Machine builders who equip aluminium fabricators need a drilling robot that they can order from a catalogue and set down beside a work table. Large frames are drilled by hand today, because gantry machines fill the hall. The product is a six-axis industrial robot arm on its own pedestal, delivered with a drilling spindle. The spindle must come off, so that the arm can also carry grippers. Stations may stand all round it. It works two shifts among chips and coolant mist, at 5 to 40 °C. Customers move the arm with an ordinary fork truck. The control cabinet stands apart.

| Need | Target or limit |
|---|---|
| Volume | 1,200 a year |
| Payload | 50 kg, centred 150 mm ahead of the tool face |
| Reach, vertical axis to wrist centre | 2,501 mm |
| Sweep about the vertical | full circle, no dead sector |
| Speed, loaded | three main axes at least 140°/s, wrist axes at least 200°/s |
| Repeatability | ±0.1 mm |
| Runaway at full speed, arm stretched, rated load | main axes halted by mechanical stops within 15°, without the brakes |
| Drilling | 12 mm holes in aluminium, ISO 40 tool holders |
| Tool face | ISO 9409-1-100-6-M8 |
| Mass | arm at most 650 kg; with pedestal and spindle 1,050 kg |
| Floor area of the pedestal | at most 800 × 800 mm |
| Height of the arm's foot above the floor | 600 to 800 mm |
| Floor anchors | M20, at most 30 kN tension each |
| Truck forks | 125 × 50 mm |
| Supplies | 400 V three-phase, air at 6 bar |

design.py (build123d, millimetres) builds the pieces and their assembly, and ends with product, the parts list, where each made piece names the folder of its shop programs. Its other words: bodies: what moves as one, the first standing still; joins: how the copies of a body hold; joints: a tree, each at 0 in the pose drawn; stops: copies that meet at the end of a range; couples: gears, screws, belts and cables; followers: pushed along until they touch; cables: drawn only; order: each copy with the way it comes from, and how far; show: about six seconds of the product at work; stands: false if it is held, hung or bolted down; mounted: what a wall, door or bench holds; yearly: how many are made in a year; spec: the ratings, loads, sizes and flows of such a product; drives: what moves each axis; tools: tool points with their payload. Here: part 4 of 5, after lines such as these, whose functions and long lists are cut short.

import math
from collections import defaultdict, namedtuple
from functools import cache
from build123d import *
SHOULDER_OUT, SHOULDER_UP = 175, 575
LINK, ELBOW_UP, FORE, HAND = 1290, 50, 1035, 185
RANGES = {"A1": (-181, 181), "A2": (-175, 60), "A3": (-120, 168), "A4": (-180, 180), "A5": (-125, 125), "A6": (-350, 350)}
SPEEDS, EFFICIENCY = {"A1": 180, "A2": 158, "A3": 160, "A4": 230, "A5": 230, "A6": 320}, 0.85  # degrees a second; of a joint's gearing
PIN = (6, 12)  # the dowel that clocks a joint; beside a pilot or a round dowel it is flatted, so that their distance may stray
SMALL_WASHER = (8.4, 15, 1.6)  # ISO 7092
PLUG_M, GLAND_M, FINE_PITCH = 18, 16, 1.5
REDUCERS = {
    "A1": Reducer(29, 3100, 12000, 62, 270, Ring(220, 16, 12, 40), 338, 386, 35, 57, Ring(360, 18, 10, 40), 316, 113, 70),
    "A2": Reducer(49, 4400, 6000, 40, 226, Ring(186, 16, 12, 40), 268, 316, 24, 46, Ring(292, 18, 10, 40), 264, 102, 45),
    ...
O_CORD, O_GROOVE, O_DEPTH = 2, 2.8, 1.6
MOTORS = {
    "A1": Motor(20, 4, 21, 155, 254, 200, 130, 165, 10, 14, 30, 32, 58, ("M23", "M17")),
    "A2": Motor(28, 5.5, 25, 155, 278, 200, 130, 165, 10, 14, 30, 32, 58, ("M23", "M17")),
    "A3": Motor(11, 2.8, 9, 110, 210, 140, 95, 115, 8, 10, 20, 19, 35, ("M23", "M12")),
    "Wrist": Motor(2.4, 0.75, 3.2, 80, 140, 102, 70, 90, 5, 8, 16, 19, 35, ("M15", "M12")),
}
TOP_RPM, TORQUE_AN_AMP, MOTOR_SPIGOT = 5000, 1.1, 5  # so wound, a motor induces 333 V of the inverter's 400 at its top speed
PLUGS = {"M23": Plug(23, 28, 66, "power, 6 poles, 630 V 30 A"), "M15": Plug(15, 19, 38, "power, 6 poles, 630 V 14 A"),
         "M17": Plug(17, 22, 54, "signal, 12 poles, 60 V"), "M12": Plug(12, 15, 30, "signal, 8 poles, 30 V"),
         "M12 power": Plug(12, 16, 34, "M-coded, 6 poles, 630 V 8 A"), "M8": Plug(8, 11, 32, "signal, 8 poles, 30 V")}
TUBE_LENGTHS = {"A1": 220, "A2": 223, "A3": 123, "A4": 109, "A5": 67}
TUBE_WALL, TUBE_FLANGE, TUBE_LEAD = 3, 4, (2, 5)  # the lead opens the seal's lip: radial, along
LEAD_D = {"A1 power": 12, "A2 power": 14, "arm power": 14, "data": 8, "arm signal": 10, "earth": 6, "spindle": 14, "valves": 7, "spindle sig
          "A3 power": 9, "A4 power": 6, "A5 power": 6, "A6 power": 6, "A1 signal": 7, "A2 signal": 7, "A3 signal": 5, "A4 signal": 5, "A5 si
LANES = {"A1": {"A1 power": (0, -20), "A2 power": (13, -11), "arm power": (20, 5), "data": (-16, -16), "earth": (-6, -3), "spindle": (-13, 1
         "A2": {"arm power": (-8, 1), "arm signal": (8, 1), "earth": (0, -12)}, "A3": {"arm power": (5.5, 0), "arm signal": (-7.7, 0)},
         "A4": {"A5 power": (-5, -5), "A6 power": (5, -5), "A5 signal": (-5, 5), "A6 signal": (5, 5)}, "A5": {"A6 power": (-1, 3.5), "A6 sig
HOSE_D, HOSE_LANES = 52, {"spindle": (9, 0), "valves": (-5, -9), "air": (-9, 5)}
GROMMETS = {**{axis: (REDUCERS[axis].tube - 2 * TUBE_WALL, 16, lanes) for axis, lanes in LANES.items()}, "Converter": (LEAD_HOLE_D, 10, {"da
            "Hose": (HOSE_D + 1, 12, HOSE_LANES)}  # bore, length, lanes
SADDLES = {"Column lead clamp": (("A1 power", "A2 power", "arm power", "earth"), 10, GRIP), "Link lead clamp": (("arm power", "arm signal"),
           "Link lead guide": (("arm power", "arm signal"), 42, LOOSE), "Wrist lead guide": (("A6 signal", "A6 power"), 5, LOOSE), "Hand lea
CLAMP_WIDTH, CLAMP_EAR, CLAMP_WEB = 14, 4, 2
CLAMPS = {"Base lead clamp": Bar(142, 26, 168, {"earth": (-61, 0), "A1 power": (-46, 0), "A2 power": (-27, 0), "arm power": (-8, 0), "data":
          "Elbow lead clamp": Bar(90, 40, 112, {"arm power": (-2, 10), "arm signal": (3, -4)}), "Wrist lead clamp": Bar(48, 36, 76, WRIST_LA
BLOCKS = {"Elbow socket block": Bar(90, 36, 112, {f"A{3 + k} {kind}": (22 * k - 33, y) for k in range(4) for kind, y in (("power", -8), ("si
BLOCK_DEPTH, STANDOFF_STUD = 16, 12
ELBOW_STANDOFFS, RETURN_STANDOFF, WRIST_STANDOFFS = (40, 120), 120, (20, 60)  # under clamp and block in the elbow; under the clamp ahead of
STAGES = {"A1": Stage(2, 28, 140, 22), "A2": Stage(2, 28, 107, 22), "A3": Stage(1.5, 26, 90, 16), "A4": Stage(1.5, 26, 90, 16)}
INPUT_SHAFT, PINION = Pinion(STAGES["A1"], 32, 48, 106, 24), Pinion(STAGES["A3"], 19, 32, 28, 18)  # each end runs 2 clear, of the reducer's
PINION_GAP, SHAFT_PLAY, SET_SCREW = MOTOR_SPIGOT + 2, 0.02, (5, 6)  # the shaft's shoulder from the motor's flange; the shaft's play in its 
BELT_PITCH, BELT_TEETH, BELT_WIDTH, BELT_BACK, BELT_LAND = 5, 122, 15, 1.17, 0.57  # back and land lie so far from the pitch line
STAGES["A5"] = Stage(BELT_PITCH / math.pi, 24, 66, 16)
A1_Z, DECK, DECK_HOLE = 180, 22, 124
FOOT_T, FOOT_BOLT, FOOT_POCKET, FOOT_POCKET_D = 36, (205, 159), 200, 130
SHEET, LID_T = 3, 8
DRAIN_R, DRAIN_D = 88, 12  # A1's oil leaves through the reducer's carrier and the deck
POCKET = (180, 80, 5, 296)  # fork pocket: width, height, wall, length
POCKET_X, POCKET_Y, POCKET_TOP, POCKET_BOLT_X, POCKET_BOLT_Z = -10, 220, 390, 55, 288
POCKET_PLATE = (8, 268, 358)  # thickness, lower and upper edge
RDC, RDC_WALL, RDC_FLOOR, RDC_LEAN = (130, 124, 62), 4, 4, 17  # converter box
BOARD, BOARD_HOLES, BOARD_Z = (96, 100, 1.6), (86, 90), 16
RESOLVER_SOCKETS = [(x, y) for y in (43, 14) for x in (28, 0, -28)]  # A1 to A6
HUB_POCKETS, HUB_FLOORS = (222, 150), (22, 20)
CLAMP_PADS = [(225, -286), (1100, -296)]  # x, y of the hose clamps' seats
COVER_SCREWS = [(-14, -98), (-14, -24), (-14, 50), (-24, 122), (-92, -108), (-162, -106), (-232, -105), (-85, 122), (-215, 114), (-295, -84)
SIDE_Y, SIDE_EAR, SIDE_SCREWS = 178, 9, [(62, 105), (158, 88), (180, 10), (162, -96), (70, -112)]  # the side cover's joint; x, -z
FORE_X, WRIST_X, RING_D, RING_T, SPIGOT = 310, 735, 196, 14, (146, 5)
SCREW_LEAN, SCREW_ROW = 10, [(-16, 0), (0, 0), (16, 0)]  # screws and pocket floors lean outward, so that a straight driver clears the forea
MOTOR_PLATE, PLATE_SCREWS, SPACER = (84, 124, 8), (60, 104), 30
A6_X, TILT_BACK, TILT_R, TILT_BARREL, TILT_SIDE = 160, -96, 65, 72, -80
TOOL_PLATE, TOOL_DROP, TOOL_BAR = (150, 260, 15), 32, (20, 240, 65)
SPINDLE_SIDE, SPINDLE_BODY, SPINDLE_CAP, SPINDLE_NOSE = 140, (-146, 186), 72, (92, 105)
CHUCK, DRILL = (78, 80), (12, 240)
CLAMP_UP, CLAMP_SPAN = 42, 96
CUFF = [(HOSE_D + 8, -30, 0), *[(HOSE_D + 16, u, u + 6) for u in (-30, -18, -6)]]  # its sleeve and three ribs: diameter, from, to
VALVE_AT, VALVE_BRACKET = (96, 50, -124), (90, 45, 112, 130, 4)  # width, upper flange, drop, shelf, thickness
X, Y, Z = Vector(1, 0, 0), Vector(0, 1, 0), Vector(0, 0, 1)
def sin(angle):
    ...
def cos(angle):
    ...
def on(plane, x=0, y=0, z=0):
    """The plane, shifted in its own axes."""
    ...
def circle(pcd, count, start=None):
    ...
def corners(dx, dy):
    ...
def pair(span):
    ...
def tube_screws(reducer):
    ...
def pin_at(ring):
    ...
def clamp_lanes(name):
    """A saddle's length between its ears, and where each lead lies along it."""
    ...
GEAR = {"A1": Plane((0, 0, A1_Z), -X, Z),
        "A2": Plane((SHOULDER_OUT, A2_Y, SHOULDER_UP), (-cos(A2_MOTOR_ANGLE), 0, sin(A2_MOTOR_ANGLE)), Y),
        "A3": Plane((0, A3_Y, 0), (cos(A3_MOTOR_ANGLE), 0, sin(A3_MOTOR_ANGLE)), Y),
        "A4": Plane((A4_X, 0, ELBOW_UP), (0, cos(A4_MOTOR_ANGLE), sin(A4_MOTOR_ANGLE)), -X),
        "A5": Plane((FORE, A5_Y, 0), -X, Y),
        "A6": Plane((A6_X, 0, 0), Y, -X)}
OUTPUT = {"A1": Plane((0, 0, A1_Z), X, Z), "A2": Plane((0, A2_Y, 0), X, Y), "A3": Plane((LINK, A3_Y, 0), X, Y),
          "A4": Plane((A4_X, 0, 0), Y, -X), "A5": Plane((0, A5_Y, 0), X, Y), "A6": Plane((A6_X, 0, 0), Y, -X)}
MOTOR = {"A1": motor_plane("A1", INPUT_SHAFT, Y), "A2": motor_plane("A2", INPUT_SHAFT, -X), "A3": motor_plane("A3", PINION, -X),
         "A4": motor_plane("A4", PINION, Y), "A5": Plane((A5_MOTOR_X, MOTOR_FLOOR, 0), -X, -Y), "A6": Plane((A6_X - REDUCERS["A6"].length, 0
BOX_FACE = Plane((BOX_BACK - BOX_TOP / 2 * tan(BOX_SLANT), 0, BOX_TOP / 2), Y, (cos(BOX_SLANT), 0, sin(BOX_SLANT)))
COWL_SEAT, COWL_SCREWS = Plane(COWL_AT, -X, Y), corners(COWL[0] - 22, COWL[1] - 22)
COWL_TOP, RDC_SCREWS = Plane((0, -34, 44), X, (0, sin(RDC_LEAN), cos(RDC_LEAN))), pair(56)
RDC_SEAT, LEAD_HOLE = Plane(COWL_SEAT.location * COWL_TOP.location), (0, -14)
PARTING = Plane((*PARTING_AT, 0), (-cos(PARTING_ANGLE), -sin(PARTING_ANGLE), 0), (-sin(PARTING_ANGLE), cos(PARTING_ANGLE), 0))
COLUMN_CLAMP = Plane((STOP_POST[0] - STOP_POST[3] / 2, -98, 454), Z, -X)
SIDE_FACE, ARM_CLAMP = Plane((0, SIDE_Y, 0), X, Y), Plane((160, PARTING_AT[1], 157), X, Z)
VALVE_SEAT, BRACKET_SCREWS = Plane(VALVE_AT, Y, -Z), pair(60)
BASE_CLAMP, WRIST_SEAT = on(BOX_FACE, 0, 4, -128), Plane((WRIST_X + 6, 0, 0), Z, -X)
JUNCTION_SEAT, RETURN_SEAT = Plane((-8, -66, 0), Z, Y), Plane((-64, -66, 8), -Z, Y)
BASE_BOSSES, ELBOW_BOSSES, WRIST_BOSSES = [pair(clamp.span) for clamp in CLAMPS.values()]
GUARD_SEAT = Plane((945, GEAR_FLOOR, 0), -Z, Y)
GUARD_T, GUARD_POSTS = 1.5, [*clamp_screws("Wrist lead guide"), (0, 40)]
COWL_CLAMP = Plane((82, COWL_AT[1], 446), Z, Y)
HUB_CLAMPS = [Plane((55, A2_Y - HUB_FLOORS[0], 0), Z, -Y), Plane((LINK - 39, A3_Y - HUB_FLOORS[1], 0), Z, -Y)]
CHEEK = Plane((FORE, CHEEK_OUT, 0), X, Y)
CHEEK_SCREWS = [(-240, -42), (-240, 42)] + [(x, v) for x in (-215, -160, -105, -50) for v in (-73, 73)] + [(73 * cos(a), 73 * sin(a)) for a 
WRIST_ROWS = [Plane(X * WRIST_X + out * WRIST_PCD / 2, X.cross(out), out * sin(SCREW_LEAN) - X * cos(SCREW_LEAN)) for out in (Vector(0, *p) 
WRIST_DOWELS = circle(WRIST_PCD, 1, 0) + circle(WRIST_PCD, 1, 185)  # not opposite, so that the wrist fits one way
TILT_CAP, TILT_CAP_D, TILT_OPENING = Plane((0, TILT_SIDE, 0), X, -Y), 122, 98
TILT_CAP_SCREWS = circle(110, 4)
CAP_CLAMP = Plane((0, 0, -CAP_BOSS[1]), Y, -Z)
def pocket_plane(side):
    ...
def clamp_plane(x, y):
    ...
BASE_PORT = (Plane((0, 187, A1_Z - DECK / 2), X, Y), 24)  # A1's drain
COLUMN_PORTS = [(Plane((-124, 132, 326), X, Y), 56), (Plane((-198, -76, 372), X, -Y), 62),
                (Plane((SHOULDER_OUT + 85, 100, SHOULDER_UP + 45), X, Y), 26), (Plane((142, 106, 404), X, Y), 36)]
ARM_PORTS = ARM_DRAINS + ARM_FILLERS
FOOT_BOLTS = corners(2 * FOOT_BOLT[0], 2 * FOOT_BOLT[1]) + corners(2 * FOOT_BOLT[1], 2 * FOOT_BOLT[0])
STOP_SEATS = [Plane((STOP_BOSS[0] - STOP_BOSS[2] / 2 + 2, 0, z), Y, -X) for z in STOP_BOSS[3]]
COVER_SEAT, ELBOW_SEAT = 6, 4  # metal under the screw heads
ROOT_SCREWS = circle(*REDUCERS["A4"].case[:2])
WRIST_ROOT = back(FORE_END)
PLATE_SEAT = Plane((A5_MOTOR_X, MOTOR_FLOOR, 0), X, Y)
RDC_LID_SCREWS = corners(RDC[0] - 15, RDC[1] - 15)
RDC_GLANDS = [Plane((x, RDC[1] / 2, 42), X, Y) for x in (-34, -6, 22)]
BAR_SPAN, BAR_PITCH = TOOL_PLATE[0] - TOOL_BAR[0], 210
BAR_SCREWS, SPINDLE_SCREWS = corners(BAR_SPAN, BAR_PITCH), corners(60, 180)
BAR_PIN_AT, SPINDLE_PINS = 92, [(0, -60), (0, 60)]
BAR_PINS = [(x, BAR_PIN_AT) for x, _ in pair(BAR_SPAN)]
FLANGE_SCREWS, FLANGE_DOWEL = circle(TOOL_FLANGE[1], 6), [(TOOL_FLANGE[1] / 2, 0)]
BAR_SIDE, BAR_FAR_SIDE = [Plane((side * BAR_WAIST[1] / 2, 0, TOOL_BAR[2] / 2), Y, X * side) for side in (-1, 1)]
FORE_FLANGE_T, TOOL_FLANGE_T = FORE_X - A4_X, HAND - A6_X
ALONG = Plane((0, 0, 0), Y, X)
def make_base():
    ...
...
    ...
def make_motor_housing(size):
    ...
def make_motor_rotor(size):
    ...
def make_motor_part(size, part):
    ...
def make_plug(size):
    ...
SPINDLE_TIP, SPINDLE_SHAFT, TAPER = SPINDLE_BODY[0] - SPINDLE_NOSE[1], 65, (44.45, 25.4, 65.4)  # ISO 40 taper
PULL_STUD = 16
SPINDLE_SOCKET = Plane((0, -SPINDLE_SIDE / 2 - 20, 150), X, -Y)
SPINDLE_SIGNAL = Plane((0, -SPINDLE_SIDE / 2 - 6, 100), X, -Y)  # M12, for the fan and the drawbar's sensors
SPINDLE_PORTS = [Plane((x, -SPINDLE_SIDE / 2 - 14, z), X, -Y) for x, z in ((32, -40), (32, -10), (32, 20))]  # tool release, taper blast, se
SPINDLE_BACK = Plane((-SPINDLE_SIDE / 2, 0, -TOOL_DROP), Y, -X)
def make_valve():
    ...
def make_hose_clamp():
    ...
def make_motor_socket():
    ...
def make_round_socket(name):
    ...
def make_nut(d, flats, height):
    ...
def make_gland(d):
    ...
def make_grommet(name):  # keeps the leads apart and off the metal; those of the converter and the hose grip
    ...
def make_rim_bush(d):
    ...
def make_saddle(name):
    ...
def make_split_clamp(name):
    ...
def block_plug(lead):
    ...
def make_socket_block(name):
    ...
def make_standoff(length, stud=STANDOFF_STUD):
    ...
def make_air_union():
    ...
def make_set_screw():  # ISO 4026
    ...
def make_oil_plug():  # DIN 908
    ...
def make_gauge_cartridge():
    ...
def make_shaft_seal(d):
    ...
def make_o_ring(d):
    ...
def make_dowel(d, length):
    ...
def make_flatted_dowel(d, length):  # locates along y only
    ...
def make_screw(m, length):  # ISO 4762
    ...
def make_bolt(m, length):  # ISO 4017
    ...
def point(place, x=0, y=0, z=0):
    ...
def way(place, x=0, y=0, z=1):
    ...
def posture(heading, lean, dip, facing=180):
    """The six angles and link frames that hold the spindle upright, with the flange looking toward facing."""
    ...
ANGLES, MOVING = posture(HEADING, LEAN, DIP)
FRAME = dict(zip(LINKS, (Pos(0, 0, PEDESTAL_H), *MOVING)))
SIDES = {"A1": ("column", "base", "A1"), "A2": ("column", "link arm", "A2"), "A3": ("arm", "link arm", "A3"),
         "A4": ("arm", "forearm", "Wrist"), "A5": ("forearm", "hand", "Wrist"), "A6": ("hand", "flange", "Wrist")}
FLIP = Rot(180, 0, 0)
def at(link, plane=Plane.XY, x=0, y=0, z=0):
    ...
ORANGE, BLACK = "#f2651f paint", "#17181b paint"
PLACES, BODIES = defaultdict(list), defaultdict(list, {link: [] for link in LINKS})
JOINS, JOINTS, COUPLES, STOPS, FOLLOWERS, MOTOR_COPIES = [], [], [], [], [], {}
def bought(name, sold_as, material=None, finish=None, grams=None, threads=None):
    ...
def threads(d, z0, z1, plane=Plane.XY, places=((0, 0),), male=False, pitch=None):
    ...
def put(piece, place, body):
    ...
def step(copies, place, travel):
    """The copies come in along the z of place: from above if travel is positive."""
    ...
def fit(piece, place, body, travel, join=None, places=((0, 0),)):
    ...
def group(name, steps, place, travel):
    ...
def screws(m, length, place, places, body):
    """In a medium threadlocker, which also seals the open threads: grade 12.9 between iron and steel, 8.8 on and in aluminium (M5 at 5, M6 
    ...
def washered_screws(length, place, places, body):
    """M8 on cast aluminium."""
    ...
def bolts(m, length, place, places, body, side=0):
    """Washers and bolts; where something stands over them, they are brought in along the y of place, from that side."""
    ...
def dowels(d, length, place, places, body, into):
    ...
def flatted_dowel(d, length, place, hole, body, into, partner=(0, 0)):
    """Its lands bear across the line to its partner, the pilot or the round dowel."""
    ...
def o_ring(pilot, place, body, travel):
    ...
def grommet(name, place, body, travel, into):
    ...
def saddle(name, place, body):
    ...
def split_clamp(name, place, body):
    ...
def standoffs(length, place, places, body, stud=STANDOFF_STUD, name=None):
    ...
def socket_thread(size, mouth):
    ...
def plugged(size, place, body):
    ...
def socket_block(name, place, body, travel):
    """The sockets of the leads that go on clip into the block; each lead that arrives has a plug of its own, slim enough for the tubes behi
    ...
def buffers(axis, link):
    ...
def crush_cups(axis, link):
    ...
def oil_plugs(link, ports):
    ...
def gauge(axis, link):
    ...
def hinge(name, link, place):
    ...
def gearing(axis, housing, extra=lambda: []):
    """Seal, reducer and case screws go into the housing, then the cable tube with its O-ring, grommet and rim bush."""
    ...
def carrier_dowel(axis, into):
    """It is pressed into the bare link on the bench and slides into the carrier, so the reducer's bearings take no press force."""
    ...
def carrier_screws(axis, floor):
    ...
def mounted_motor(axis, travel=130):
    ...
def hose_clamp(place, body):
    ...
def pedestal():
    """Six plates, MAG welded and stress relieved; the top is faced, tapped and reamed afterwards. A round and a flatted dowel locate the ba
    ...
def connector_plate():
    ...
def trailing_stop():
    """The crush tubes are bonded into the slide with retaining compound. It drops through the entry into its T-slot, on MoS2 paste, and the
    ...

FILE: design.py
def first_axis():
    """Column, A1 reducer and base are screwed together from below, then set on the pedestal."""
    base = [{"put": [put("Base", at("base"), "base")]}, carrier_dowel("A1", "Base-1"), gauge("A1", "base"), *oil_plugs("base", [BASE_PORT]),
            *[fit(bought("Bolt M12x20", "ISO4017 M12x20", finish="zinc steel"), at("base", seat), "base", 25) for seat in STOP_SEATS],
            split_clamp("Base lead clamp", at("base", BASE_CLAMP), "base") | {"travel": 150}, screws(5, 12, at("base", BASE_CLAMP, z=CLAMP_EAR), BASE_BOSSES, "base") | {"travel": 150},
            *connector_plate(), *trailing_stop()]
    steps = [{"put": [put("Column", at("column"), "column")]}, *oil_plugs("column", COLUMN_PORTS), gauge("A2", "column"), *gearing("A1", "Column-1"),
             o_ring(DRAIN_D + 2 + 2 * O_CORD, at("base", OUTPUT["A1"], 0, DRAIN_R, O_DEPTH / 2), "base", -10), *group("base", base, at("base"), -120), carrier_screws("A1", DECK)]
    return [*group("first axis", steps, at("base"), 60),
            *[s for side in (1, -1) for s in bolts(20, 65, at("base", z=FOOT_T), [(x, y) for x, y in FOOT_BOLTS if y * side > 0], "base", side)]]


def split_gland(d, place):
    """It closes round its lead after the board's flat plugs have gone, end first, through the tapped hole."""
    name = bought(f"Cable gland {d}", f"split cable gland M{GLAND_M}x1.5 for a lead of {d}", "PA6", "black plastic", 8, threads(GLAND_M, 0, -8, male=True, pitch=FINE_PITCH))
    return fit(name, place, "column", 12)


def converter_box():
    place = at("column", RDC_SEAT)
    return [*saddle("Column lead clamp", at("column", COWL_CLAMP), "column"),
            fit("Cable cowl", at("column", COWL_SEAT), "column", 40), {**screws(5, 16, at("column", COWL_SEAT, z=COVER_SEAT), COWL_SCREWS, "column"), "travel": 70},
            fit("Converter box", place, "column", 20), screws(6, 12, place * Pos(0, 0, RDC_FLOOR), RDC_SCREWS, "column"),
            grommet("Converter", place * Pos(*LEAD_HOLE, RDC_FLOOR - GROMMETS["Converter"][1]), "column", 70, "Converter box-1"),
            fit("Converter board", place * Pos(0, 0, BOARD_Z), "column", 60), screws(3, 8, place * Pos(0, 0, BOARD_Z + BOARD[2]), corners(*BOARD_HOLES), "column"),
            *[split_gland(LEAD_D[lead], place * seat.location) for lead, seat in zip(("arm signal", "A2 signal", "A1 signal"), RDC_GLANDS)],
            fit("Converter lid", place * Pos(0, 0, RDC[2]), "column", 20), screws(4, 10, place * Pos(0, 0, RDC[2] + SHEET), RDC_LID_SCREWS, "column")]


def fork_pocket(side):
    place, t = at("column", pocket_plane(side)), POCKET_PLATE[0]
    flange = put("Fork pocket plate", place * Pos(0, POCKET_PLATE_Z - POCKET_BOLT_Z, t / 2) * Rot(0, 90 + 90 * side, 0) * Pos(0, 0, -t / 2), "column")
    tube = put("Fork pocket", place * Pos(0, POCKET_TOP - POCKET[1] / 2 - POCKET_BOLT_Z, t + POCKET[0] / 2) * Rot(0, 0, 90 + 90 * side) * Rot(0, 90, 0), "column")
    JOINS.append([tube, flange, "weld"])  # MAG fillets
    return [*group(f"fork pocket {side}", [{"put": [flange]}, step([tube], place, 20)], place, 30), *bolts(16, 35, place * Pos(0, 0, t), pair(2 * POCKET_BOLT_X), "column")]


def link_arm():
    steps = [{"put": [put("Link arm", at("link arm"), "link arm")]}, *[carrier_dowel(axis, "Link arm-1") for axis in ("A2", "A3")], *crush_cups("A3", "link arm"),
             *[s for seat in CLAMP_PADS for s in hose_clamp(at("link arm", clamp_plane(*seat)), "link arm")]]
    return [*group("link arm", steps, at("link arm", OUTPUT["A2"]), -120), carrier_screws("A2", HUB_FLOORS[0]), *saddle("Link lead clamp", at("link arm", HUB_CLAMPS[0]), "link arm")]


BRACKET = at("arm", VALVE_SEAT)
VALVE_PLACE = BRACKET * Pos(0, VALVE_Y, VALVE_BRACKET[2]) * FLIP
ELBOW_CLAMP, RETURN_CLAMP = at("arm", JUNCTION_SEAT, z=ELBOW_STANDOFFS[0]), at("arm", RETURN_SEAT, z=RETURN_STANDOFF)
ELBOW_BLOCK = ELBOW_CLAMP * Pos(0, 0, ELBOW_STANDOFFS[1] + 2 * CLAMP_EAR) * FLIP
WRIST_CLAMP = at("forearm", WRIST_SEAT)
WRIST_BLOCK = WRIST_CLAMP * Pos(0, 0, CLAMP_EAR + WRIST_STANDOFFS[0])
FOREARM_CLAMP, HAND_CLAMP = WRIST_BLOCK * Pos(0, 0, CLAMP_EAR + WRIST_STANDOFFS[1]), at("hand", TILT_CAP) * CAP_CLAMP.location
ON_EARS = Pos(0, 0, CLAMP_EAR)


def elbow_junction():
    """One clamp ends A3's twist ahead of the plugs; the other, behind the sockets, is where A4's begins."""
    block, *plugs = socket_block("Elbow socket block", ELBOW_BLOCK, "arm", -40)
    from_the_back = [[12 * v for v in way(ELBOW_BLOCK)], [150 * v for v in way(ELBOW_BLOCK, 0, 1, 0)]]
    return [standoffs(ELBOW_STANDOFFS[0], at("arm", JUNCTION_SEAT), ELBOW_BOSSES, "arm"), split_clamp("Elbow lead clamp", ELBOW_CLAMP, "arm"),
            standoffs(ELBOW_STANDOFFS[1], ELBOW_CLAMP * ON_EARS, ELBOW_BOSSES, "arm"), block, screws(5, 12, ELBOW_BLOCK * FLIP, ELBOW_BOSSES, "arm"),
            *[{"put": plug["put"], "path": from_the_back} for plug in plugs], standoffs(RETURN_STANDOFF, at("arm", RETURN_SEAT), WRIST_BOSSES, "arm"),
            split_clamp("Wrist lead clamp", RETURN_CLAMP, "arm"), screws(5, 12, RETURN_CLAMP * ON_EARS, WRIST_BOSSES, "arm")]


def wrist_junction():
    """The sockets lie between two clamps: the outer ends A4's twist, and at the inner A5's begins."""
    return [split_clamp("Wrist lead clamp", WRIST_CLAMP, "forearm"), standoffs(WRIST_STANDOFFS[0], WRIST_CLAMP * ON_EARS, WRIST_BOSSES, "forearm"),
            *socket_block("Wrist socket block", WRIST_BLOCK, "forearm", 20), standoffs(WRIST_STANDOFFS[1], WRIST_BLOCK * ON_EARS, WRIST_BOSSES, "forearm"),
            split_clamp("Wrist lead clamp", FOREARM_CLAMP, "forearm"), screws(5, 12, FOREARM_CLAMP * ON_EARS, WRIST_BOSSES, "forearm")]


def arm():
    valve = bought("Valve manifold", "pneumatic valve manifold, three solenoid valves 24 V 1 W, 8 bar, with a feed-through socket", "aluminium", "aluminium", 800,
                   threads(4, 0, 8, places=VALVE_SCREWS) + socket_thread("M12", VALVE_IN) + socket_thread("M12", VALVE_OUT))
    steps = [{"put": [put("Arm housing", at("arm"), "arm")]}, *oil_plugs("arm", ARM_PORTS), gauge("A3", "arm"), gauge("A4", "arm"),
             *gearing("A3", "Arm housing-1"), *gearing("A4", "Arm housing-1"),
             *mounted_motor("A3", 330), *mounted_motor("A4", 380), *elbow_junction(),
             fit("Side cover", at("arm"), "arm", 60) | {"from": way(FRAME["arm"], *Y)}, screws(5, 16, at("arm", SIDE_FACE, z=COVER_SEAT), SIDE_SCREWS, "arm") | {"travel": 80},
             fit("Elbow cover", at("arm", PARTING), "arm", 200), {**screws(6, 14, at("arm", PARTING, z=ELBOW_SEAT), COVER_SCREWS, "arm"), "travel": 140},
             *hose_clamp(at("arm", ARM_CLAMP), "arm"), fit("Valve bracket", BRACKET, "arm", 30), screws(6, 12, BRACKET * Pos(0, 0, VALVE_BRACKET[4]), BRACKET_SCREWS, "arm"),
             fit(valve, VALVE_PLACE, "arm", 10), screws(4, 10, VALVE_PLACE * FLIP * Pos(0, 0, VALVE_BRACKET[4]), VALVE_SCREWS, "arm"),
             *[plugged("M12", VALVE_PLACE * mouth.location, "arm") for mouth in (VALVE_IN, VALVE_OUT)]]
    return [*group("arm", steps, at("arm", GEAR["A3"]), 80), carrier_screws("A3", HUB_FLOORS[1]), *saddle("Link lead guide", at("link arm", HUB_CLAMPS[1]), "link arm")]


def forearm():
    flange = at("forearm", OUTPUT["A4"]) * FLIP
    steps = [{"put": [put("Forearm flange", flange, "forearm")]}, carrier_dowel("A4", "Forearm flange-1"),
             flatted_dowel(*PIN, flange * Pos(0, 0, FORE_FLANGE_T), *pin_at(REDUCERS["A4"].case), "forearm", "Forearm flange-1")]
    return [*group("forearm flange", steps, flange, 30), carrier_screws("A4", FORE_FLANGE_T),
            step([put("Forearm", at("forearm"), "forearm")], flange, 30), *washered_screws(30, at("forearm", ALONG, z=FORE_X + RING_T), ROOT_SCREWS, "forearm")]


def belt_drive():
    """The motor is drawn back in its plate's slots until the belt's runs ring at 120 Hz, and the four screws clamp it there."""
    seat, posts, clamping = at("forearm", PLATE_SEAT), at("forearm", GUARD_SEAT), corners(*PLATE_SCREWS)
    top, guard = seat * Pos(0, 0, MOTOR_PLATE[2]), posts * Pos(0, 0, SPACER + GUARD_T)
    belt = bought("A5 belt", f"timing belt HTD {BELT_PITCH * BELT_TEETH}-5M-{BELT_WIDTH}, glass cord", "rubber", "black rubber", 36)
    return [*group("A5 drive", [{"put": [put("Motor plate", seat, "forearm")]}, *mounted_motor("A5", 50)], seat, 200),
            {"put": [put(belt, seat * Pos(0, 0, PINION_GAP + PINION.length - PINION.face / 2), "forearm")], "in_place": "wound"},
            fit(bought("Washer M5", "ISO7089 M5"), top, "forearm", 10, places=clamping), screws(5, 20, top * Pos(0, 0, 1), clamping, "forearm"),
            standoffs(SPACER, posts, GUARD_POSTS, "forearm", 10, "Guard spacer"), fit("Cable guard", posts * Pos(0, 0, SPACER), "forearm", 10),
            screws(5, 10, guard, GUARD_POSTS[2:], "forearm"), *saddle("Wrist lead guide", guard, "forearm")]


def wrist():
    """The A6 leads go through A5 from the hand, slim plugs first, ahead of the drive. Laid round its motor, they are drawn out of the opening and clamped to the cap."""
    hub, cap = REDUCERS["A5"].out, at("hand", TILT_CAP)
    root, flange, (first, second) = at("forearm", WRIST_ROOT), at("flange", ALONG, z=A6_X), [(u, -v) for u, v in WRIST_DOWELS]
    tilt_housing = [{"put": [put("Tilt housing", at("hand"), "hand")]}, carrier_dowel("A5", "Tilt housing-1")]
    tool_flange = [{"put": [put("Tool flange", flange, "flange")]}, carrier_dowel("A6", "Tool flange-1"), flatted_dowel(8, 16, at("flange", ALONG, z=HAND), *FLANGE_DOWEL, "flange", "Tool flange-1")]
    steps = [{"put": [put("Wrist body", at("forearm"), "forearm")]}, dowels(8, 16, root, [first], "forearm", "Wrist body-1"),
             flatted_dowel(8, 16, root, second, "forearm", "Wrist body-1", first), gauge("A5", "forearm"),
             *gearing("A5", "Wrist body-1"), *buffers("A5", "forearm"), *belt_drive(),
             *group("tilt housing", tilt_housing, at("hand", OUTPUT["A5"]), -160), *washered_screws(hub.screw, at("hand", OUTPUT["A5"], z=-12) * FLIP, circle(*hub[:2]), "hand"),
             *gearing("A6", "Tilt housing-1", lambda: mounted_motor("A6", 50)),
             *group("tilt cap", [{"put": [put("Tilt cap", cap, "hand")]}, *saddle("Hand lead clamp", HAND_CLAMP, "hand")], cap, 40),
             screws(4, 10, cap * Pos(0, 0, CAP_T), TILT_CAP_SCREWS, "hand"), *wrist_junction(),
             fit("Wrist cover", at("forearm", CHEEK), "forearm", 40), screws(5, 16, at("forearm", CHEEK, z=COVER_SEAT), CHEEK_SCREWS, "forearm"),
             *group("tool flange", tool_flange, flange, 30), carrier_screws("A6", 10), gauge("A6", "hand")]
    return [*group("wrist", steps, at("forearm", ALONG), 110), *[s for row in WRIST_ROWS for s in washered_screws(35, at("forearm", row, z=RING_T), SCREW_ROW, "forearm")]]


ADAPTER = at("flange", ALONG, y=-TOOL_DROP, z=HAND)
SPINDLE = at("flange", x=HAND + 2 * TOOL_PLATE[2] + TOOL_BAR[2] + SPINDLE_SIDE / 2)
TOOL_CLAMP = ADAPTER * Pos(-BAR_SPAN / 2, 0, TOOL_PLATE[2]) * on(BAR_SIDE, CLAMP_SPAN / 4).location


def tool():
    t, unit = TOOL_PLATE[2], "electric spindle motor with tool changer, ISO 40, 7.5 kW, 400 V, 18000 rpm, with 24 V fan and drawbar sensors"
    preset = f"preset tool, ISO 40 collet chuck ER50 with long twist drill {DRILL[0]} mm"
    front, turning, nose = ADAPTER * Pos(0, 0, t + TOOL_BAR[2]), hinge("spindle", "flange", SPINDLE), SPINDLE * Pos(0, 0, SPINDLE_TIP - 2)
    stud = SPINDLE_TIP - 2 + TAPER[2]
    parts = [put(bought("Spindle body", unit, "aluminium", "#deddd0 paint", 15000, threads(8, 0, -14, SPINDLE_BACK, SPINDLE_SCREWS) + socket_thread("M12", SPINDLE_SIGNAL)), SPINDLE, "flange"),
             put(bought("Spindle fan cap", unit, "aluminium", BLACK, 1200), SPINDLE, "flange"), put(bought("Spindle nose", unit, "steel", "blackened steel", 3000), SPINDLE, "flange"),
             put(bought("Spindle shaft", unit, "steel", "bright steel", 5800, threads(PULL_STUD, stud, stud - 18, male=True)), SPINDLE, turning)]
    bars = [put("Spacer bar", ADAPTER * Pos(x, y, t), "flange") for x, y in pair(BAR_SPAN)]
    head = [{"put": bars}, *[dowels(*PIN, end, [(0, 0)], "flange", bar) for bar, pin in zip(bars, BAR_PINS) for end in (front * Pos(*pin), ADAPTER * Pos(*pin, t) * FLIP)],
            fit("Spindle plate", front, "flange", 20), screws(8, 30, front * Pos(0, 0, t), BAR_SCREWS, "flange"),
            dowels(*PIN, front * Pos(0, 0, t), SPINDLE_PINS[:1], "flange", "Spindle plate-1"), flatted_dowel(*PIN, front * Pos(0, 0, t), SPINDLE_PINS[1], "flange", "Spindle plate-1", SPINDLE_PINS[0]),
            step(parts, front, 30), screws(8, 25, front * FLIP, SPINDLE_SCREWS, "flange")]
    adapter = [{"put": [put("Adapter plate", ADAPTER, "flange")]}, fit("Tool spigot", ADAPTER * Pos(0, TOOL_DROP), "flange", -20, ("Adapter plate-1", "press"))]
    cutter = [put(bought("Collet chuck", preset, "alloy steel", "blackened steel", 1900, threads(PULL_STUD, TAPER[2], TAPER[2] - 22)), nose, turning),
              put(bought("Drill", preset, "tool steel", "bright steel", 170), nose * Pos(0, 0, -CHUCK[1]), turning)]
    return [*group("adapter", adapter, ADAPTER, 30),
            screws(8, 25, at("flange", ALONG, z=HAND + t), FLANGE_SCREWS, "flange"), *group("spindle", head, front, 30),
            *[screws(8, 30, ADAPTER * FLIP, [place], "flange") for place in BAR_SCREWS], *hose_clamp(TOOL_CLAMP, "flange"),
            plugged("M12", SPINDLE * SPINDLE_SIGNAL.location, "flange"), step(cutter, nose, -60)]


HOSE_MOUTH = at("column", COLUMN_CLAMP, 0, 16, CLAMP_UP) * Rot(90, 0, 0)  # a grommet here ends A1's twist in the tool's leads
# The leads are made up and tested on the bench, and drawn through the bare tubes with their staggered plugs on, power before signal: the largest, 20.2 over its corners,
# passes A3's bore of 29, and the 16.7 of the wrist's passes A5's 19. The slit grommets and rim bushes, and the split clamps and glands, close round them afterwards.
# The covers close on liquid gasket, and the oil goes in last. The order leaves leads, gasket and oil out
ORDER = [*pedestal(), *first_axis(), *gearing("A2", "Column-1"), *hose_clamp(at("column", COLUMN_CLAMP), "column"), grommet("Hose", HOSE_MOUTH, "column", -14, "Hose clamp-1"),
         *mounted_motor("A1"), *converter_box(), *mounted_motor("A2"), *fork_pocket(1), *fork_pocket(-1), *crush_cups("A2", "column"), *link_arm(), *arm(), *forearm(), *wrist(), *tool()]

# ---------------------------------------------------------------- harness
def via(link, *rows):
    """Points that a cable passes, each x, y, z and its direction, in the link's frame."""
    return [[link, point(FRAME[link], *row[:3]), way(FRAME[link], *row[3:])] for row in rows]


def port(link, place, sense):
    """A cable's end at place: it leaves along z (1) or arrives against it (-1)."""
    return [[link, point(place), way(place, z=sense)]]


def plug_end(axis, k):
    link, _, size = SIDES[axis]
    m = MOTORS[size]
    return port(link, at(link, MOTOR[axis]) * on(socket_planes(m)[k], z=PLUGS[m.plugs[k]].length).location, -1)


def through_tube(axis, first, second, lead):
    """Straight through a joint's cable tube: in its grommet and its rim bush the lead is free to slide and turn."""
    place, ends = at(SIDES[axis][0], GEAR[axis], *LANES[axis][lead]), [-2, TUBE_LENGTHS[axis] - 3]
    sense = 1 if second == SIDES[axis][0] else -1
    return [[link, point(place, z=z), way(place, z=sense)] for link, z in zip((first, second), ends[::sense])]


def clamped(name, link, place, lead, sense):
    """Through a saddle, along the y of its place or against it."""
    return [[link, point(place, clamp_lanes(name)[1][lead], sense * y, SADDLES[name][1]), way(place, 0, sense, 0)] for y, _ in pair(CLAMP_WIDTH)]


def gripped(name, link, place, lead):
    """Through a split clamp, toward its seat."""
    return [end for z in (CLAMP_WIDTH, 0) for end in port(link, place * Pos(*CLAMPS[name].lanes[lead], z), -1)]


def from_base(socket, lead, depth=12):
    """From the connector plate through the clamp, round a slack loop under the deck and up through A1."""
    x, y, _ = point(FRAME["base"].inverse() * at("column", GEAR["A1"], *LANES["A1"][lead]))
    side = CLAMPS["Base lead clamp"].lanes[lead][0]
    loop = via("base", (20, side, 28 + 0.6 * x, -1, 0, 0), (x - 62, 0.4 * side + 0.8 * y, 88, 0, (y - side) / 120, 1))
    return port("base", at("base", BOX_FACE, *socket, SHEET - depth), -1) + gripped("Base lead clamp", "base", at("base", BASE_CLAMP), lead) + loop + through_tube("A1", "base", "column", lead)


def out_of_cowl(lead):
    name = "Column lead clamp"
    x, y, z = point(COWL_CLAMP.location, clamp_lanes(name)[1][lead], 0, SADDLES[name][1])
    return via("column", (22, 70, z, 0.15, 1, 0)) + clamped(name, "column", at("column", COWL_CLAMP), lead, 1) + via("column", (x + 38, y + 2, z + 2, 1, 0.1, 0.05))


def up_the_link(lead):
    """The lower saddle grips and the upper one only guides, so that A3 twists the whole length of the link."""
    low, high = [clamped(name, "link arm", at("link arm", seat), lead, -1) for name, seat in zip(("Link lead clamp", "Link lead guide"), HUB_CLAMPS)]
    elbow_clamp = [end for z in (0, CLAMP_WIDTH) for end in port("arm", ELBOW_CLAMP * Pos(*CLAMPS["Elbow lead clamp"].lanes[lead], z), 1)]
    return (through_tube("A2", "column", "link arm", lead) + low + via("link arm", (600, -235, clamp_lanes("Link lead clamp")[1][lead], 1, 0, 0)) + high
            + through_tube("A3", "link arm", "arm", lead) + elbow_clamp)


def gland_end(k, z=25):
    return port("column", at("column", RDC_SEAT) * on(RDC_GLANDS[k], z=z).location, 1)


def block_ends(name, link, place, lead):
    """Where a lead arrives at its plug, and where the next one leaves the back of the socket."""
    lane = place * Pos(*BLOCKS[name].lanes[lead])
    return port(link, lane * Pos(0, 0, BLOCK_DEPTH + PLUGS[block_plug(lead)].length), -1), port(link, lane, -1)


def signal_end(link, place, mouth, sense):
    return port(link, place * on(mouth, z=PLUGS["M12"].length).location, sense)


def wrist_leads(k):
    """Power (0) or resolver (1) leads: the arm lead's four tails to the elbow's sockets, and from there to the four motors on the arm."""
    s, kind = 1 - 2 * k, ("power", "signal")[k]
    a3, a4, a5, a6 = leads = [f"A{n} {kind}" for n in (3, 4, 5, 6)]
    elbow = {lead: block_ends("Elbow socket block", "arm", ELBOW_BLOCK, lead) for lead in leads}
    wrist = {lead: block_ends("Wrist socket block", "forearm", WRIST_BLOCK, lead) for lead in (a5, a6)}

    def to_wrist(lead):
        """It twists from the elbow to the wrist; a coil in the forearm gives the slack to draw the wrist off."""
        u, v = LANES["A4"][lead]
        coil = [(x, u + 46 * cos(a), 46 * sin(a) - v, 0.45, -sin(a), cos(a)) for x, a in zip(range(390, 551, 32), range(0, 451, 90))]
        return (elbow[lead][1] + via("arm", (-36, 132 + 9 * s, 15 + 2 * u, -1, 0, -0.2)) + gripped("Wrist lead clamp", "arm", RETURN_CLAMP, lead)
                + via("arm", (-42 - 6 * s, 8 + u, 46, 0.6, -0.4, 1), (4, u, 78 + 5 * s, 1, 0, 0)) + through_tube("A4", "arm", "forearm", lead)
                + via("forearm", *coil) + gripped("Wrist lead clamp", "forearm", FOREARM_CLAMP, lead) + wrist[lead][0])

    def from_wrist(lead):
        return wrist[lead][1] + gripped("Wrist lead clamp", "forearm", WRIST_CLAMP, lead)

    return [*[(lead, up_the_link(f"arm {kind}")[-1:] + elbow[lead][0]) for lead in leads],
            (a3, elbow[a3][1] + plug_end("A3", k)), (a4, elbow[a4][1] + via("arm", (14, 154, 26 - 8 * s, 0.5, 0, 1)) + plug_end("A4", k)),
            (a5, to_wrist(a5)), (a6, to_wrist(a6)), (a5, from_wrist(a5) + plug_end("A5", k)),
            (a6, from_wrist(a6)
             + via("forearm", (808, 14 + 4 * s, -51, 1, 0.4, -0.1), (846 - 4 * s, 70, -51, 0, 1, 0), (846 - 4 * s, 120, -51, 0, 1, 0), (870, 146, 4 * s - 42, 1, 0, 0.3))
             + clamped("Wrist lead guide", "forearm", at("forearm", GUARD_SEAT, z=SPACER + GUARD_T), a6, -1) + via("forearm", (FORE - 22, 146, -3.5 * s, 1, 0, 0))
             + through_tube("A5", "forearm", "hand", a6)
             + via("hand", (0, 43.5, -24 * s, 0, -0.15, -s), (12, 12, -52 * s, 0.3, -1, 0), (34, -40, -36 * s, 0.3, -0.7, s), (32, -57, -14 * s, -0.7, -0.3, s))
             + clamped("Hand lead clamp", "hand", HAND_CLAMP, a6, -1) + via("hand", (-46, -48, -10 * s, -1, 0.3, 0)) + plug_end("A6", k))]


def in_clamp(link, place, sense):
    return [[link, point(place, z=CLAMP_UP), way(place, 0, sense, 0)]]


def in_hose(run, u, v):
    """The hose's run, shifted by u and v in its section."""
    across, points = Z, []
    for link, centre, heading in run:
        ahead = Vector(heading)
        across = (across - ahead * across.dot(ahead)).normalized()
        points.append([link, point(Pos(Vector(centre) + across * u + ahead.cross(across) * v)), heading])
    return points


LINK_CLAMPS = [in_clamp("link arm", at("link arm", clamp_plane(*seat)), -1) for seat in CLAMP_PADS]
LINK_HOSE = ([end for z in (0, GROMMETS["Hose"][1]) for end in port("column", HOSE_MOUTH * Pos(0, 0, z), 1)]
             + via("link arm", (-150, -300, 120, 0.7, -0.6, -0.7)) + LINK_CLAMPS[0] + via("link arm", (650, -342, 0, 1, 0, 0)) + LINK_CLAMPS[1]
             + via("arm", (170, -430, -30, 1, -0.35, -0.25), (338, -400, -215, 0.3, 0.75, -0.75), (322, -222, -268, -0.2, 1, 0.3)))
# The fore hose hangs in a deep loop; while it is on, the controller keeps A4 and A6 together within a turn
FORE_HOSE = (via("arm", (160, 10, 199, 0, -1, 0)) + in_clamp("arm", at("arm", ARM_CLAMP), -1)
             + via("arm", (420, -310, 40, 0.8, -0.3, -1), (790, -330, -230, 1, 0.15, 0), (1060, -240, -10, 0.5, 0.5, 0.8)) + in_clamp("flange", TOOL_CLAMP, -1) + via("flange", (268, -117, -8, 1, 0, 0)))
EARTH_LUG = at("link arm", OUTPUT["A2"], *tube_screws(REDUCERS["A2"])[0], -TUBE_FLANGE - 2) * FLIP
RUNS = {
    "A1 power": from_base((-25, -30), "A1 power", 16) + out_of_cowl("A1 power")
    + via("column", (162, 166, 480, 0, 0.7, 1), (112, 202, 531, -1, 0.08, 0), (16, 195, 525, -1, -0.3, -0.2), (-135, 122, 480, -1, -0.45, 0)) + plug_end("A1", 0),
    "A2 power": from_base((-25, 0), "A2 power", 16) + out_of_cowl("A2 power")
    + via("column", (186, 170, 494, 0, 0.8, 1), (120, 214, 542, -1, 0, 0), (36, 196, 548, -1, -0.3, 0.25), (-22, 178, 618, 0, 0, 1)) + plug_end("A2", 0),
    "arm power": from_base((-25, 30), "arm power", 16) + out_of_cowl("arm power") + via("column", (182, 186, 486, 0.2, 1, 0.8), (182, 176, 570, -0.1, -1, 0.4)) + up_the_link("arm power"),
    "data": from_base(SOCKETS["Round socket"].at, "data") + via("column", (40, 70, 414, 0.3, 1, -0.1), (50, 112, 412, 0.1, 1, 0)) + [end for z in (-10, BOARD_Z) for end in port("column", at("column", RDC_SEAT, *LEAD_HOLE, z), 1)],
    "arm signal": gland_end(0) + via("column", (124, 156, 572, 1, -0.3, 0.1)) + up_the_link("arm signal"),
    "earth": from_base(EARTH_AT, "earth", 8) + out_of_cowl("earth") + via("column", (150, 146, 530, 0.3, 0.2, 1))
    + through_tube("A2", "column", "link arm", "earth") + via("link arm", (9, -138, 2, 1, 0, -0.1)) + port("link arm", EARTH_LUG, -1),
    "spindle": from_base(SOCKETS["Tool socket"].at, "spindle") + via("column", (-26, -20, 452, -1, -0.3, 0.6)) + in_hose(LINK_HOSE, *HOSE_LANES["spindle"])
    + via("arm", (318, -160, -170, 0, 0.1, 1), (290, -130, 110, -0.2, 0.3, 1), (236, 66, 205, -1, 0.3, 0)) + in_hose(FORE_HOSE, 9, 0)
    + via("flange", (340, -160, 76, 0.2, -0.1, 1)) + port("flange", SPINDLE * SPINDLE_SOCKET.location, -1),
    "valves": from_base(SOCKETS["Valve socket"].at, "valves") + in_hose(LINK_HOSE, *HOSE_LANES["valves"]) + via("arm", (280, -150, -175, -0.5, 0.5, 1), (215, -60, -160, -0.5, 1, -0.5))
    + signal_end("arm", VALVE_PLACE, VALVE_IN, -1),
    "spindle signal": signal_end("arm", VALVE_PLACE, VALVE_OUT, 1) + via("arm", (180, 256, -60, 0, 0, 1), (180, 165, 166, 0, -1, 0.45)) + in_hose(FORE_HOSE, 4, 12)
    + via("flange", (352, -152, 46, 0.3, -0.2, 1)) + signal_end("flange", SPINDLE, SPINDLE_SIGNAL, -1),
    "air": from_base(AIR_AT, "air", 10) + in_hose(LINK_HOSE, *HOSE_LANES["air"]) + via("arm", (262, -130, -212, -0.7, 1, 0.3), (188, 0, -216, 0, 1, 0)),
}
LEADS = [
    *[(LEAD_D[lead], run) for lead, run in RUNS.items()],
    (LEAD_D["A2 signal"], gland_end(1) + via("column", (30, 180, 578, -1, 0.7, 0.3), (-23, 208, 616, 0, 0.4, 1)) + plug_end("A2", 1)),
    (LEAD_D["A1 signal"], gland_end(2) + via("column", (-2, 158, 562, -1, -0.1, 0), (-56, 144, 522, -1, -0.3, -1), (-112, 118, 497, -1, -0.5, 0)) + plug_end("A1", 1)),
    *[(3, port("column", at("column", RDC_SEAT, *socket, BOARD_Z + BOARD[2]), 1) + gland_end(k, -4) + gland_end(k)) for socket, k in zip(RESOLVER_SOCKETS, (2, 1, 0, 0, 0, 0))],
    *[(LEAD_D[lead], run) for k in (0, 1) for lead, run in wrist_leads(k)],
    *[(6, via("arm", (188 + 32 * k, 100, -216, 0, 1, 0), (150, out, -90, 0, 0, 1), (152 + 10 * k, 165, 160, 0, -1, 0.45)) + in_hose(FORE_HOSE, -8, -8 * k)
       + via("flange", (350, -128, fitting.origin.Z, 1, 0.2, 0)) + port("flange", SPINDLE * fitting.location, -1)) for k, out, fitting in zip((-1, 0, 1), (420, 375, 268), SPINDLE_PORTS)],
    (HOSE_D, LINK_HOSE[1:]), (HOSE_D, FORE_HOSE),
    *[(d, [[link, point(Pos(Vector(centre) + Vector(ahead) * u)), ahead] for u in ends]) for link, centre, ahead in (LINK_HOSE[-1], FORE_HOSE[3]) for d, *ends in CUFF],
]
CABLES = [{"d": d, "finish": "black rubber", "through": run} for d, run in LEADS]


# ---------------------------------------------------------------- the drilling cycle
def reach(heading, radius, height, facing=180):
    """Joint values that bring the wrist centre there, with the spindle upright."""
    out, up, upper = radius - SHOULDER_OUT, height - SHOULDER_UP, math.hypot(FORE, ELBOW_UP)
    span = math.hypot(out, up)
    lean = 90 - math.degrees(math.atan2(up, out) + math.acos((LINK**2 + span**2 - upper**2) / (2 * LINK * span)))
    dip = math.degrees(math.atan2(LINK * cos(lean) - up, out - LINK * sin(lean)) + math.atan2(ELBOW_UP, FORE))
    return {axis: round(angle - ANGLES[axis], 2) for axis, angle in posture(heading, lean, dip, facing)[0].items()}


HOLE_ONE, HOLE_TWO = (125, 1600, 195), (235, 1450, 170)  # heading, radius, facing
CLEAR, FEED = 900, (870, 840, 810, 780)  # heights of the wrist; the short steps keep the drill on its line
CYCLE = [(CLEAR, 1.4), *[(height, 0.2) for height in FEED], *[(height, 0.1) for height in (*FEED[-2::-1], CLEAR)]]
SHOW = [{"move": {**reach(heading, radius, height, facing), "spindle": 240 * k}, "seconds": seconds, "steady": seconds < 1}
        for k, ((heading, radius, facing), (height, seconds)) in enumerate([(hole, move) for hole in (HOLE_ONE, HOLE_TWO) for move in CYCLE], 1)]
SHOW.append({"move": dict.fromkeys(RANGES, 0), "seconds": 1.4})


def drive(axis):
    """Rated at what the motor gives through its gearing, or at what the reducer bears, whichever is less, and no faster than the motor turns."""
    r, stage = REDUCERS[axis], STAGES.get(axis)
    ratio = r.ratio * (stage.wheel / stage.pinion if stage else 1)
    rated = min(10 * math.floor(MOTORS[SIDES[axis][2]].torque * ratio * EFFICIENCY / 10), r.torque)
    return {"joint": axis, "by": MOTOR_COPIES[axis], "rated": rated, "peak": 2 * rated, "speed": min(SPEEDS[axis], 6 * TOP_RPM // ratio), "brake": True}


if __name__ == "__main__":
    assembly = Compound(children=[
        PLACES["Floor plate"][0] * make_floor_plate(),  # Floor plate-1
        *[place * make_pedestal_wide_wall() for place in PLACES["Pedestal wide wall"]],  # Pedestal wide wall
        *[place * make_pedestal_narrow_wall() for place in PLACES["Pedestal narrow wall"]],  # Pedestal narrow wall
        PLACES["Pedestal top"][0] * make_pedestal_top(),  # Pedestal top-1
        PLACES["Dowel 12x30"][0] * make_dowel(12, 30),  # Dowel 12x30-1
        PLACES["Flatted dowel"][0] * make_flatted_dowel(12, 30),  # Flatted dowel-1
        PLACES["Base"][0] * make_base(),  # Base-1
        *[place * make_bolt(12, 20) for place in PLACES["Bolt M12x20"]],  # Bolt M12x20
        *[place * make_gauge_cartridge() for place in PLACES["Gauge cartridge"]],  # Gauge cartridge
        PLACES["Connector plate"][0] * make_connector_plate(),  # Connector plate-1
        PLACES["Motor connector"][0] * make_motor_socket(),  # Motor connector-1
        *[place * make_screw(4, 16) for place in PLACES["Screw M4x16"]],  # Screw M4x16
        *[place * make_nut(4, 7, 3.2) for place in PLACES["Nut M4"]],  # Nut M4
        PLACES["Round socket"][0] * make_round_socket("Round socket"),  # Round socket-1
        PLACES["Socket nut"][0] * make_nut(*SOCKETS["Round socket"][1:3], 4),  # Socket nut-1
        PLACES["Tool socket"][0] * make_round_socket("Tool socket"),  # Tool socket-1
        PLACES["Tool socket nut"][0] * make_nut(*SOCKETS["Tool socket"][1:3], 4),  # Tool socket nut-1
        PLACES["Valve socket"][0] * make_round_socket("Valve socket"),  # Valve socket-1
        PLACES["Valve socket nut"][0] * make_nut(*SOCKETS["Valve socket"][1:3], 4),  # Valve socket nut-1
        PLACES["Air union"][0] * make_air_union(),  # Air union-1
        PLACES["Union nut"][0] * make_nut(AIR_UNION_M, 24, 5),  # Union nut-1
        PLACES["Bolt M8x25"][0] * make_bolt(8, 25),  # Bolt M8x25-1
        PLACES["Nut M8"][0] * make_nut(8, 13, 6.8),  # Nut M8-1
        *[place * make_screw(6, 12) for place in PLACES["Screw M6x12"]],  # Screw M6x12
        PLACES["Stop slide"][0] * make_stop_slide(),  # Stop slide-1
        *[place * make_crush_tube() for place in PLACES["Crush tube"]],  # Crush tube
        PLACES["Base lead clamp"][0] * make_split_clamp("Base lead clamp"),  # Base lead clamp-1
        PLACES["Box lid"][0] * make_box_lid(),  # Box lid-1
        PLACES["Column"][0] * make_column(),  # Column-1
        *[place * make_oil_plug() for place in PLACES["Oil plug"]],  # Oil plug
        PLACES["Shaft seal 70"][0] * make_shaft_seal(70),  # Shaft seal 70-1
        PLACES["A1 reducer case"][0] * make_reducer_case("A1"),  # A1 reducer case-1
        PLACES["A1 reducer carrier"][0] * make_reducer_carrier("A1"),  # A1 reducer carrier-1
        PLACES["A1 reducer input"][0] * make_reducer_input("A1"),  # A1 reducer input-1
        *[place * make_reducer_bearing("A1") for place in PLACES["A1 reducer bearing"]],  # A1 reducer bearing
        *[place * make_reducer_disc("A1") for place in PLACES["A1 reducer disc"]],  # A1 reducer disc
        *[place * make_reducer_crank("A1") for place in PLACES["A1 reducer crank"]],  # A1 reducer crank
        *[place * make_dowel(*PIN) for place in PLACES["Dowel 6x12"]],  # Dowel 6x12
        *[place * make_flatted_dowel(*PIN) for place in PLACES["Flatted dowel 6x12"]],  # Flatted dowel 6x12
        PLACES["A1 gear wheel"][0] * make_wheel("A1"),  # A1 gear wheel-1
        *[place * make_screw(5, 12) for place in PLACES["Screw M5x12"]],  # Screw M5x12
        PLACES["O ring 312"][0] * make_o_ring(312),  # O ring 312-1
        *[place * make_screw(10, 40) for place in PLACES["Screw M10x40"]],  # Screw M10x40
        PLACES["O ring 70"][0] * make_o_ring(70),  # O ring 70-1
        PLACES["A1 cable tube"][0] * make_cable_tube("A1"),  # A1 cable tube-1
        *[place * make_screw(4, 10) for place in PLACES["Screw M4x10"]],  # Screw M4x10
        PLACES["A1 grommet"][0] * make_grommet("A1"),  # A1 grommet-1
        PLACES["Rim bush 70"][0] * make_rim_bush(70),  # Rim bush 70-1
        PLACES["O ring 14"][0] * make_o_ring(14),  # O ring 14-1
        *[place * make_screw(12, 40) for place in PLACES["Screw M12x40"]],  # Screw M12x40
        *[place * make_ring(21, 37, 3) for place in PLACES["Washer M20"]],  # Washer M20
        *[place * make_bolt(20, 65) for place in PLACES["Bolt M20x65"]],  # Bolt M20x65
        PLACES["Shaft seal 45"][0] * make_shaft_seal(45),  # Shaft seal 45-1
        PLACES["A2 reducer case"][0] * make_reducer_case("A2"),  # A2 reducer case-1
        PLACES["A2 reducer carrier"][0] * make_reducer_carrier("A2"),  # A2 reducer carrier-1
        PLACES["A2 reducer input"][0] * make_reducer_input("A2"),  # A2 reducer input-1
        *[place * make_reducer_bearing("A2") for place in PLACES["A2 reducer bearing"]],  # A2 reducer bearing
        *[place * make_reducer_disc("A2") for place in PLACES["A2 reducer disc"]],  # A2 reducer disc
        *[place * make_reducer_crank("A2") for place in PLACES["A2 reducer crank"]],  # A2 reducer crank
        PLACES["A2 gear wheel"][0] * make_wheel("A2"),  # A2 gear wheel-1
        PLACES["O ring 260"][0] * make_o_ring(260),  # O ring 260-1
        PLACES["O ring 45"][0] * make_o_ring(45),  # O ring 45-1
        PLACES["A2 cable tube"][0] * make_cable_tube("A2"),  # A2 cable tube-1
        PLACES["A2 grommet"][0] * make_grommet("A2"),  # A2 grommet-1
        PLACES["Rim bush 45"][0] * make_rim_bush(45),  # Rim bush 45-1
        *[place * make_hose_clamp() for place in PLACES["Hose clamp"]],  # Hose clamp
        *[place * make_screw(6, 16) for place in PLACES["Screw M6x16"]],  # Screw M6x16
        PLACES["Hose grommet"][0] * make_grommet("Hose"),  # Hose grommet-1
        PLACES["A1 motor housing"][0] * make_motor_housing("A1"),  # A1 motor housing-1
        PLACES["A1 motor rotor"][0] * make_motor_rotor("A1"),  # A1 motor rotor-1
        *[place * make_motor_part("A1", "bearing") for place in PLACES["A1 motor bearing"]],  # A1 motor bearing
        PLACES["A1 motor stator"][0] * make_motor_part("A1", "stator"),  # A1 motor stator-1
        PLACES["A1 motor brake"][0] * make_motor_part("A1", "brake"),  # A1 motor brake-1
        PLACES["A1 motor resolver"][0] * make_motor_part("A1", "resolver"),  # A1 motor resolver-1
        *[place * make_o_ring(126) for place in PLACES["O ring 126"]],  # O ring 126
        *[place * make_input_shaft() for place in PLACES["Input shaft"]],  # Input shaft
        *[place * make_set_screw() for place in PLACES["Set screw"]],  # Set screw
        *[place * make_plug("M23") for place in PLACES["Plug M23"]],  # Plug M23
        *[place * make_plug("M17") for place in PLACES["Plug M17"]],  # Plug M17
        *[place * make_screw(10, 30) for place in PLACES["Screw M10x30"]],  # Screw M10x30
        PLACES["Column lead clamp"][0] * make_saddle("Column lead clamp"),  # Column lead clamp-1
        PLACES["Cable cowl"][0] * make_cable_cowl(),  # Cable cowl-1
        *[place * make_screw(5, 16) for place in PLACES["Screw M5x16"]],  # Screw M5x16
        PLACES["Converter box"][0] * make_converter_box(),  # Converter box-1
        PLACES["Converter grommet"][0] * make_grommet("Converter"),  # Converter grommet-1
        PLACES["Converter board"][0] * make_converter_board(),  # Converter board-1
        *[place * make_screw(3, 8) for place in PLACES["Screw M3x8"]],  # Screw M3x8
        PLACES["Cable gland 10"][0] * make_gland(10),  # Cable gland 10-1
        *[place * make_gland(7) for place in PLACES["Cable gland 7"]],  # Cable gland 7
        PLACES["Converter lid"][0] * make_converter_lid(),  # Converter lid-1
        PLACES["A2 motor housing"][0] * make_motor_housing("A2"),  # A2 motor housing-1
        PLACES["A2 motor rotor"][0] * make_motor_rotor("A2"),  # A2 motor rotor-1
        *[place * make_motor_part("A2", "bearing") for place in PLACES["A2 motor bearing"]],  # A2 motor bearing
        PLACES["A2 motor stator"][0] * make_motor_part("A2", "stator"),  # A2 motor stator-1
        PLACES["A2 motor brake"][0] * make_motor_part("A2", "brake"),  # A2 motor brake-1
        PLACES["A2 motor resolver"][0] * make_motor_part("A2", "resolver"),  # A2 motor resolver-1
        *[place * make_fork_pocket_plate() for place in PLACES["Fork pocket plate"]],  # Fork pocket plate
        *[place * make_fork_pocket() for place in PLACES["Fork pocket"]],  # Fork pocket
        *[place * make_ring(17, 30, 3) for place in PLACES["Washer M16"]],  # Washer M16
        *[place * make_bolt(16, 35) for place in PLACES["Bolt M16x35"]],  # Bolt M16x35
        *[place * make_crush_cup("A2") for place in PLACES["Buffer"]],  # Buffer
        PLACES["Link arm"][0] * make_link_arm(),  # Link arm-1
        *[place * make_crush_cup("A3") for place in PLACES["A3 buffer"]],  # A3 buffer
        PLACES["Link lead clamp"][0] * make_saddle("Link lead clamp"),  # Link lead clamp-1
        PLACES["Link lead guide"][0] * make_saddle("Link lead guide"),  # Link lead guide-1
        PLACES["Arm housing"][0] * make_arm_housing(),  # Arm housing-1
        *[place * make_shaft_seal(35) for place in PLACES["Shaft seal 35"]],  # Shaft seal 35
        PLACES["A3 reducer case"][0] * make_reducer_case("A3"),  # A3 reducer case-1
        PLACES["A3 reducer carrier"][0] * make_reducer_carrier("A3"),  # A3 reducer carrier-1
        PLACES["A3 reducer input"][0] * make_reducer_input("A3"),  # A3 reducer input-1
        *[place * make_reducer_bearing("A3") for place in PLACES["A3 reducer bearing"]],  # A3 reducer bearing
        *[place * make_reducer_disc("A3") for place in PLACES["A3 reducer disc"]],  # A3 reducer disc
        *[place * make_reducer_crank("A3") for place in PLACES["A3 reducer crank"]],  # A3 reducer crank
        *[place * make_wheel("A3") for place in PLACES["Arm gear wheel"]],  # Arm gear wheel
        PLACES["O ring 168"][0] * make_o_ring(168),  # O ring 168-1
        *[place * make_screw(8, 35) for place in PLACES["Screw M8x35"]],  # Screw M8x35
        *[place * make_o_ring(35) for place in PLACES["O ring 35"]],  # O ring 35
        PLACES["A3 cable tube"][0] * make_cable_tube("A3"),  # A3 cable tube-1
        PLACES["A3 grommet"][0] * make_grommet("A3"),  # A3 grommet-1
        *[place * make_rim_bush(35) for place in PLACES["Rim bush 35"]],  # Rim bush 35
        PLACES["A4 reducer case"][0] * make_reducer_case("A4"),  # A4 reducer case-1
        PLACES["A4 reducer carrier"][0] * make_reducer_carrier("A4"),  # A4 reducer carrier-1
        PLACES["A4 reducer input"][0] * make_reducer_input("A4"),  # A4 reducer input-1
        PLACES["A4 reducer bearing"][0] * make_reducer_bearing("A4"),  # A4 reducer bearing-1
        PLACES["O ring 152"][0] * make_o_ring(152),  # O ring 152-1
        *[place * make_screw(8, 30) for place in PLACES["Screw M8x30"]],  # Screw M8x30
        PLACES["A4 cable tube"][0] * make_cable_tube("A4"),  # A4 cable tube-1
        PLACES["A4 grommet"][0] * make_grommet("A4"),  # A4 grommet-1
        PLACES["A3 motor housing"][0] * make_motor_housing("A3"),  # A3 motor housing-1
        PLACES["A3 motor rotor"][0] * make_motor_rotor("A3"),  # A3 motor rotor-1
        *[place * make_motor_part("A3", "bearing") for place in PLACES["A3 motor bearing"]],  # A3 motor bearing
        PLACES["A3 motor stator"][0] * make_motor_part("A3", "stator"),  # A3 motor stator-1
        PLACES["A3 motor brake"][0] * make_motor_part("A3", "brake"),  # A3 motor brake-1
        PLACES["A3 motor resolver"][0] * make_motor_part("A3", "resolver"),  # A3 motor resolver-1
        PLACES["O ring 91"][0] * make_o_ring(91),  # O ring 91-1
        *[place * make_pinion() for place in PLACES["Pinion"]],  # Pinion
        *[place * make_plug("M12") for place in PLACES["Plug M12"]],  # Plug M12
        *[place * make_plug("M15") for place in PLACES["Plug M15"]],  # Plug M15
        *[place * make_screw(8, 20) for place in PLACES["Screw M8x20"]],  # Screw M8x20
        *[place * make_motor_housing("Wrist") for place in PLACES["Wrist motor housing"]],  # Wrist motor housing
        *[place * make_motor_rotor("Wrist") for place in PLACES["Wrist motor rotor"]],  # Wrist motor rotor
        *[place * make_motor_part("Wrist", "bearing") for place in PLACES["Wrist motor bearing"]],  # Wrist motor bearing
        *[place * make_motor_part("Wrist", "stator") for place in PLACES["Wrist motor stator"]],  # Wrist motor stator
        *[place * make_motor_part("Wrist", "brake") for place in PLACES["Wrist motor brake"]],  # Wrist motor brake
        *[place * make_motor_part("Wrist", "resolver") for place in PLACES["Wrist motor resolver"]],  # Wrist motor resolver

        PLACES["O ring 66"][0] * make_o_ring(66),  # O ring 66-1
        *[place * make_standoff(20) for place in PLACES["Standoff 20"]],  # Standoff 20
        *[place * make_standoff(40) for place in PLACES["Standoff 40"]],  # Standoff 40
        *[place * make_standoff(60) for place in PLACES["Standoff 60"]],  # Standoff 60
        *[place * make_standoff(120) for place in PLACES["Standoff 120"]],  # Standoff 120
        PLACES["Elbow lead clamp"][0] * make_split_clamp("Elbow lead clamp"),  # Elbow lead clamp-1
        *[place * make_split_clamp("Wrist lead clamp") for place in PLACES["Wrist lead clamp"]],  # Wrist lead clamp
        PLACES["Elbow socket block"][0] * make_socket_block("Elbow socket block"),  # Elbow socket block-1
        PLACES["Wrist socket block"][0] * make_socket_block("Wrist socket block"),  # Wrist socket block-1
        *[place * make_plug("M12 power") for place in PLACES["Plug M12 power"]],  # Plug M12 power
        *[place * make_plug("M8") for place in PLACES["Plug M8"]],  # Plug M8
        PLACES["Side cover"][0] * make_side_cover(),  # Side cover-1
        PLACES["Elbow cover"][0] * make_elbow_cover(),  # Elbow cover-1
        *[place * make_screw(6, 14) for place in PLACES["Screw M6x14"]],  # Screw M6x14
        PLACES["Valve bracket"][0] * make_valve_bracket(),  # Valve bracket-1
        PLACES["Valve manifold"][0] * make_valve(),  # Valve manifold-1
        *[place * make_screw(10, 35) for place in PLACES["Screw M10x35"]],  # Screw M10x35
        PLACES["Forearm flange"][0] * make_forearm_flange(),  # Forearm flange-1
        *[place * make_screw(8, 25) for place in PLACES["Screw M8x25"]],  # Screw M8x25
        PLACES["Forearm"][0] * make_forearm(),  # Forearm-1
        *[place * make_ring(*SMALL_WASHER) for place in PLACES["Washer M8"]],  # Washer M8
        PLACES["Wrist body"][0] * make_wrist_body(),  # Wrist body-1
        PLACES["Dowel 8x16"][0] * make_dowel(8, 16),  # Dowel 8x16-1
        *[place * make_flatted_dowel(8, 16) for place in PLACES["Flatted dowel 8x16"]],  # Flatted dowel 8x16
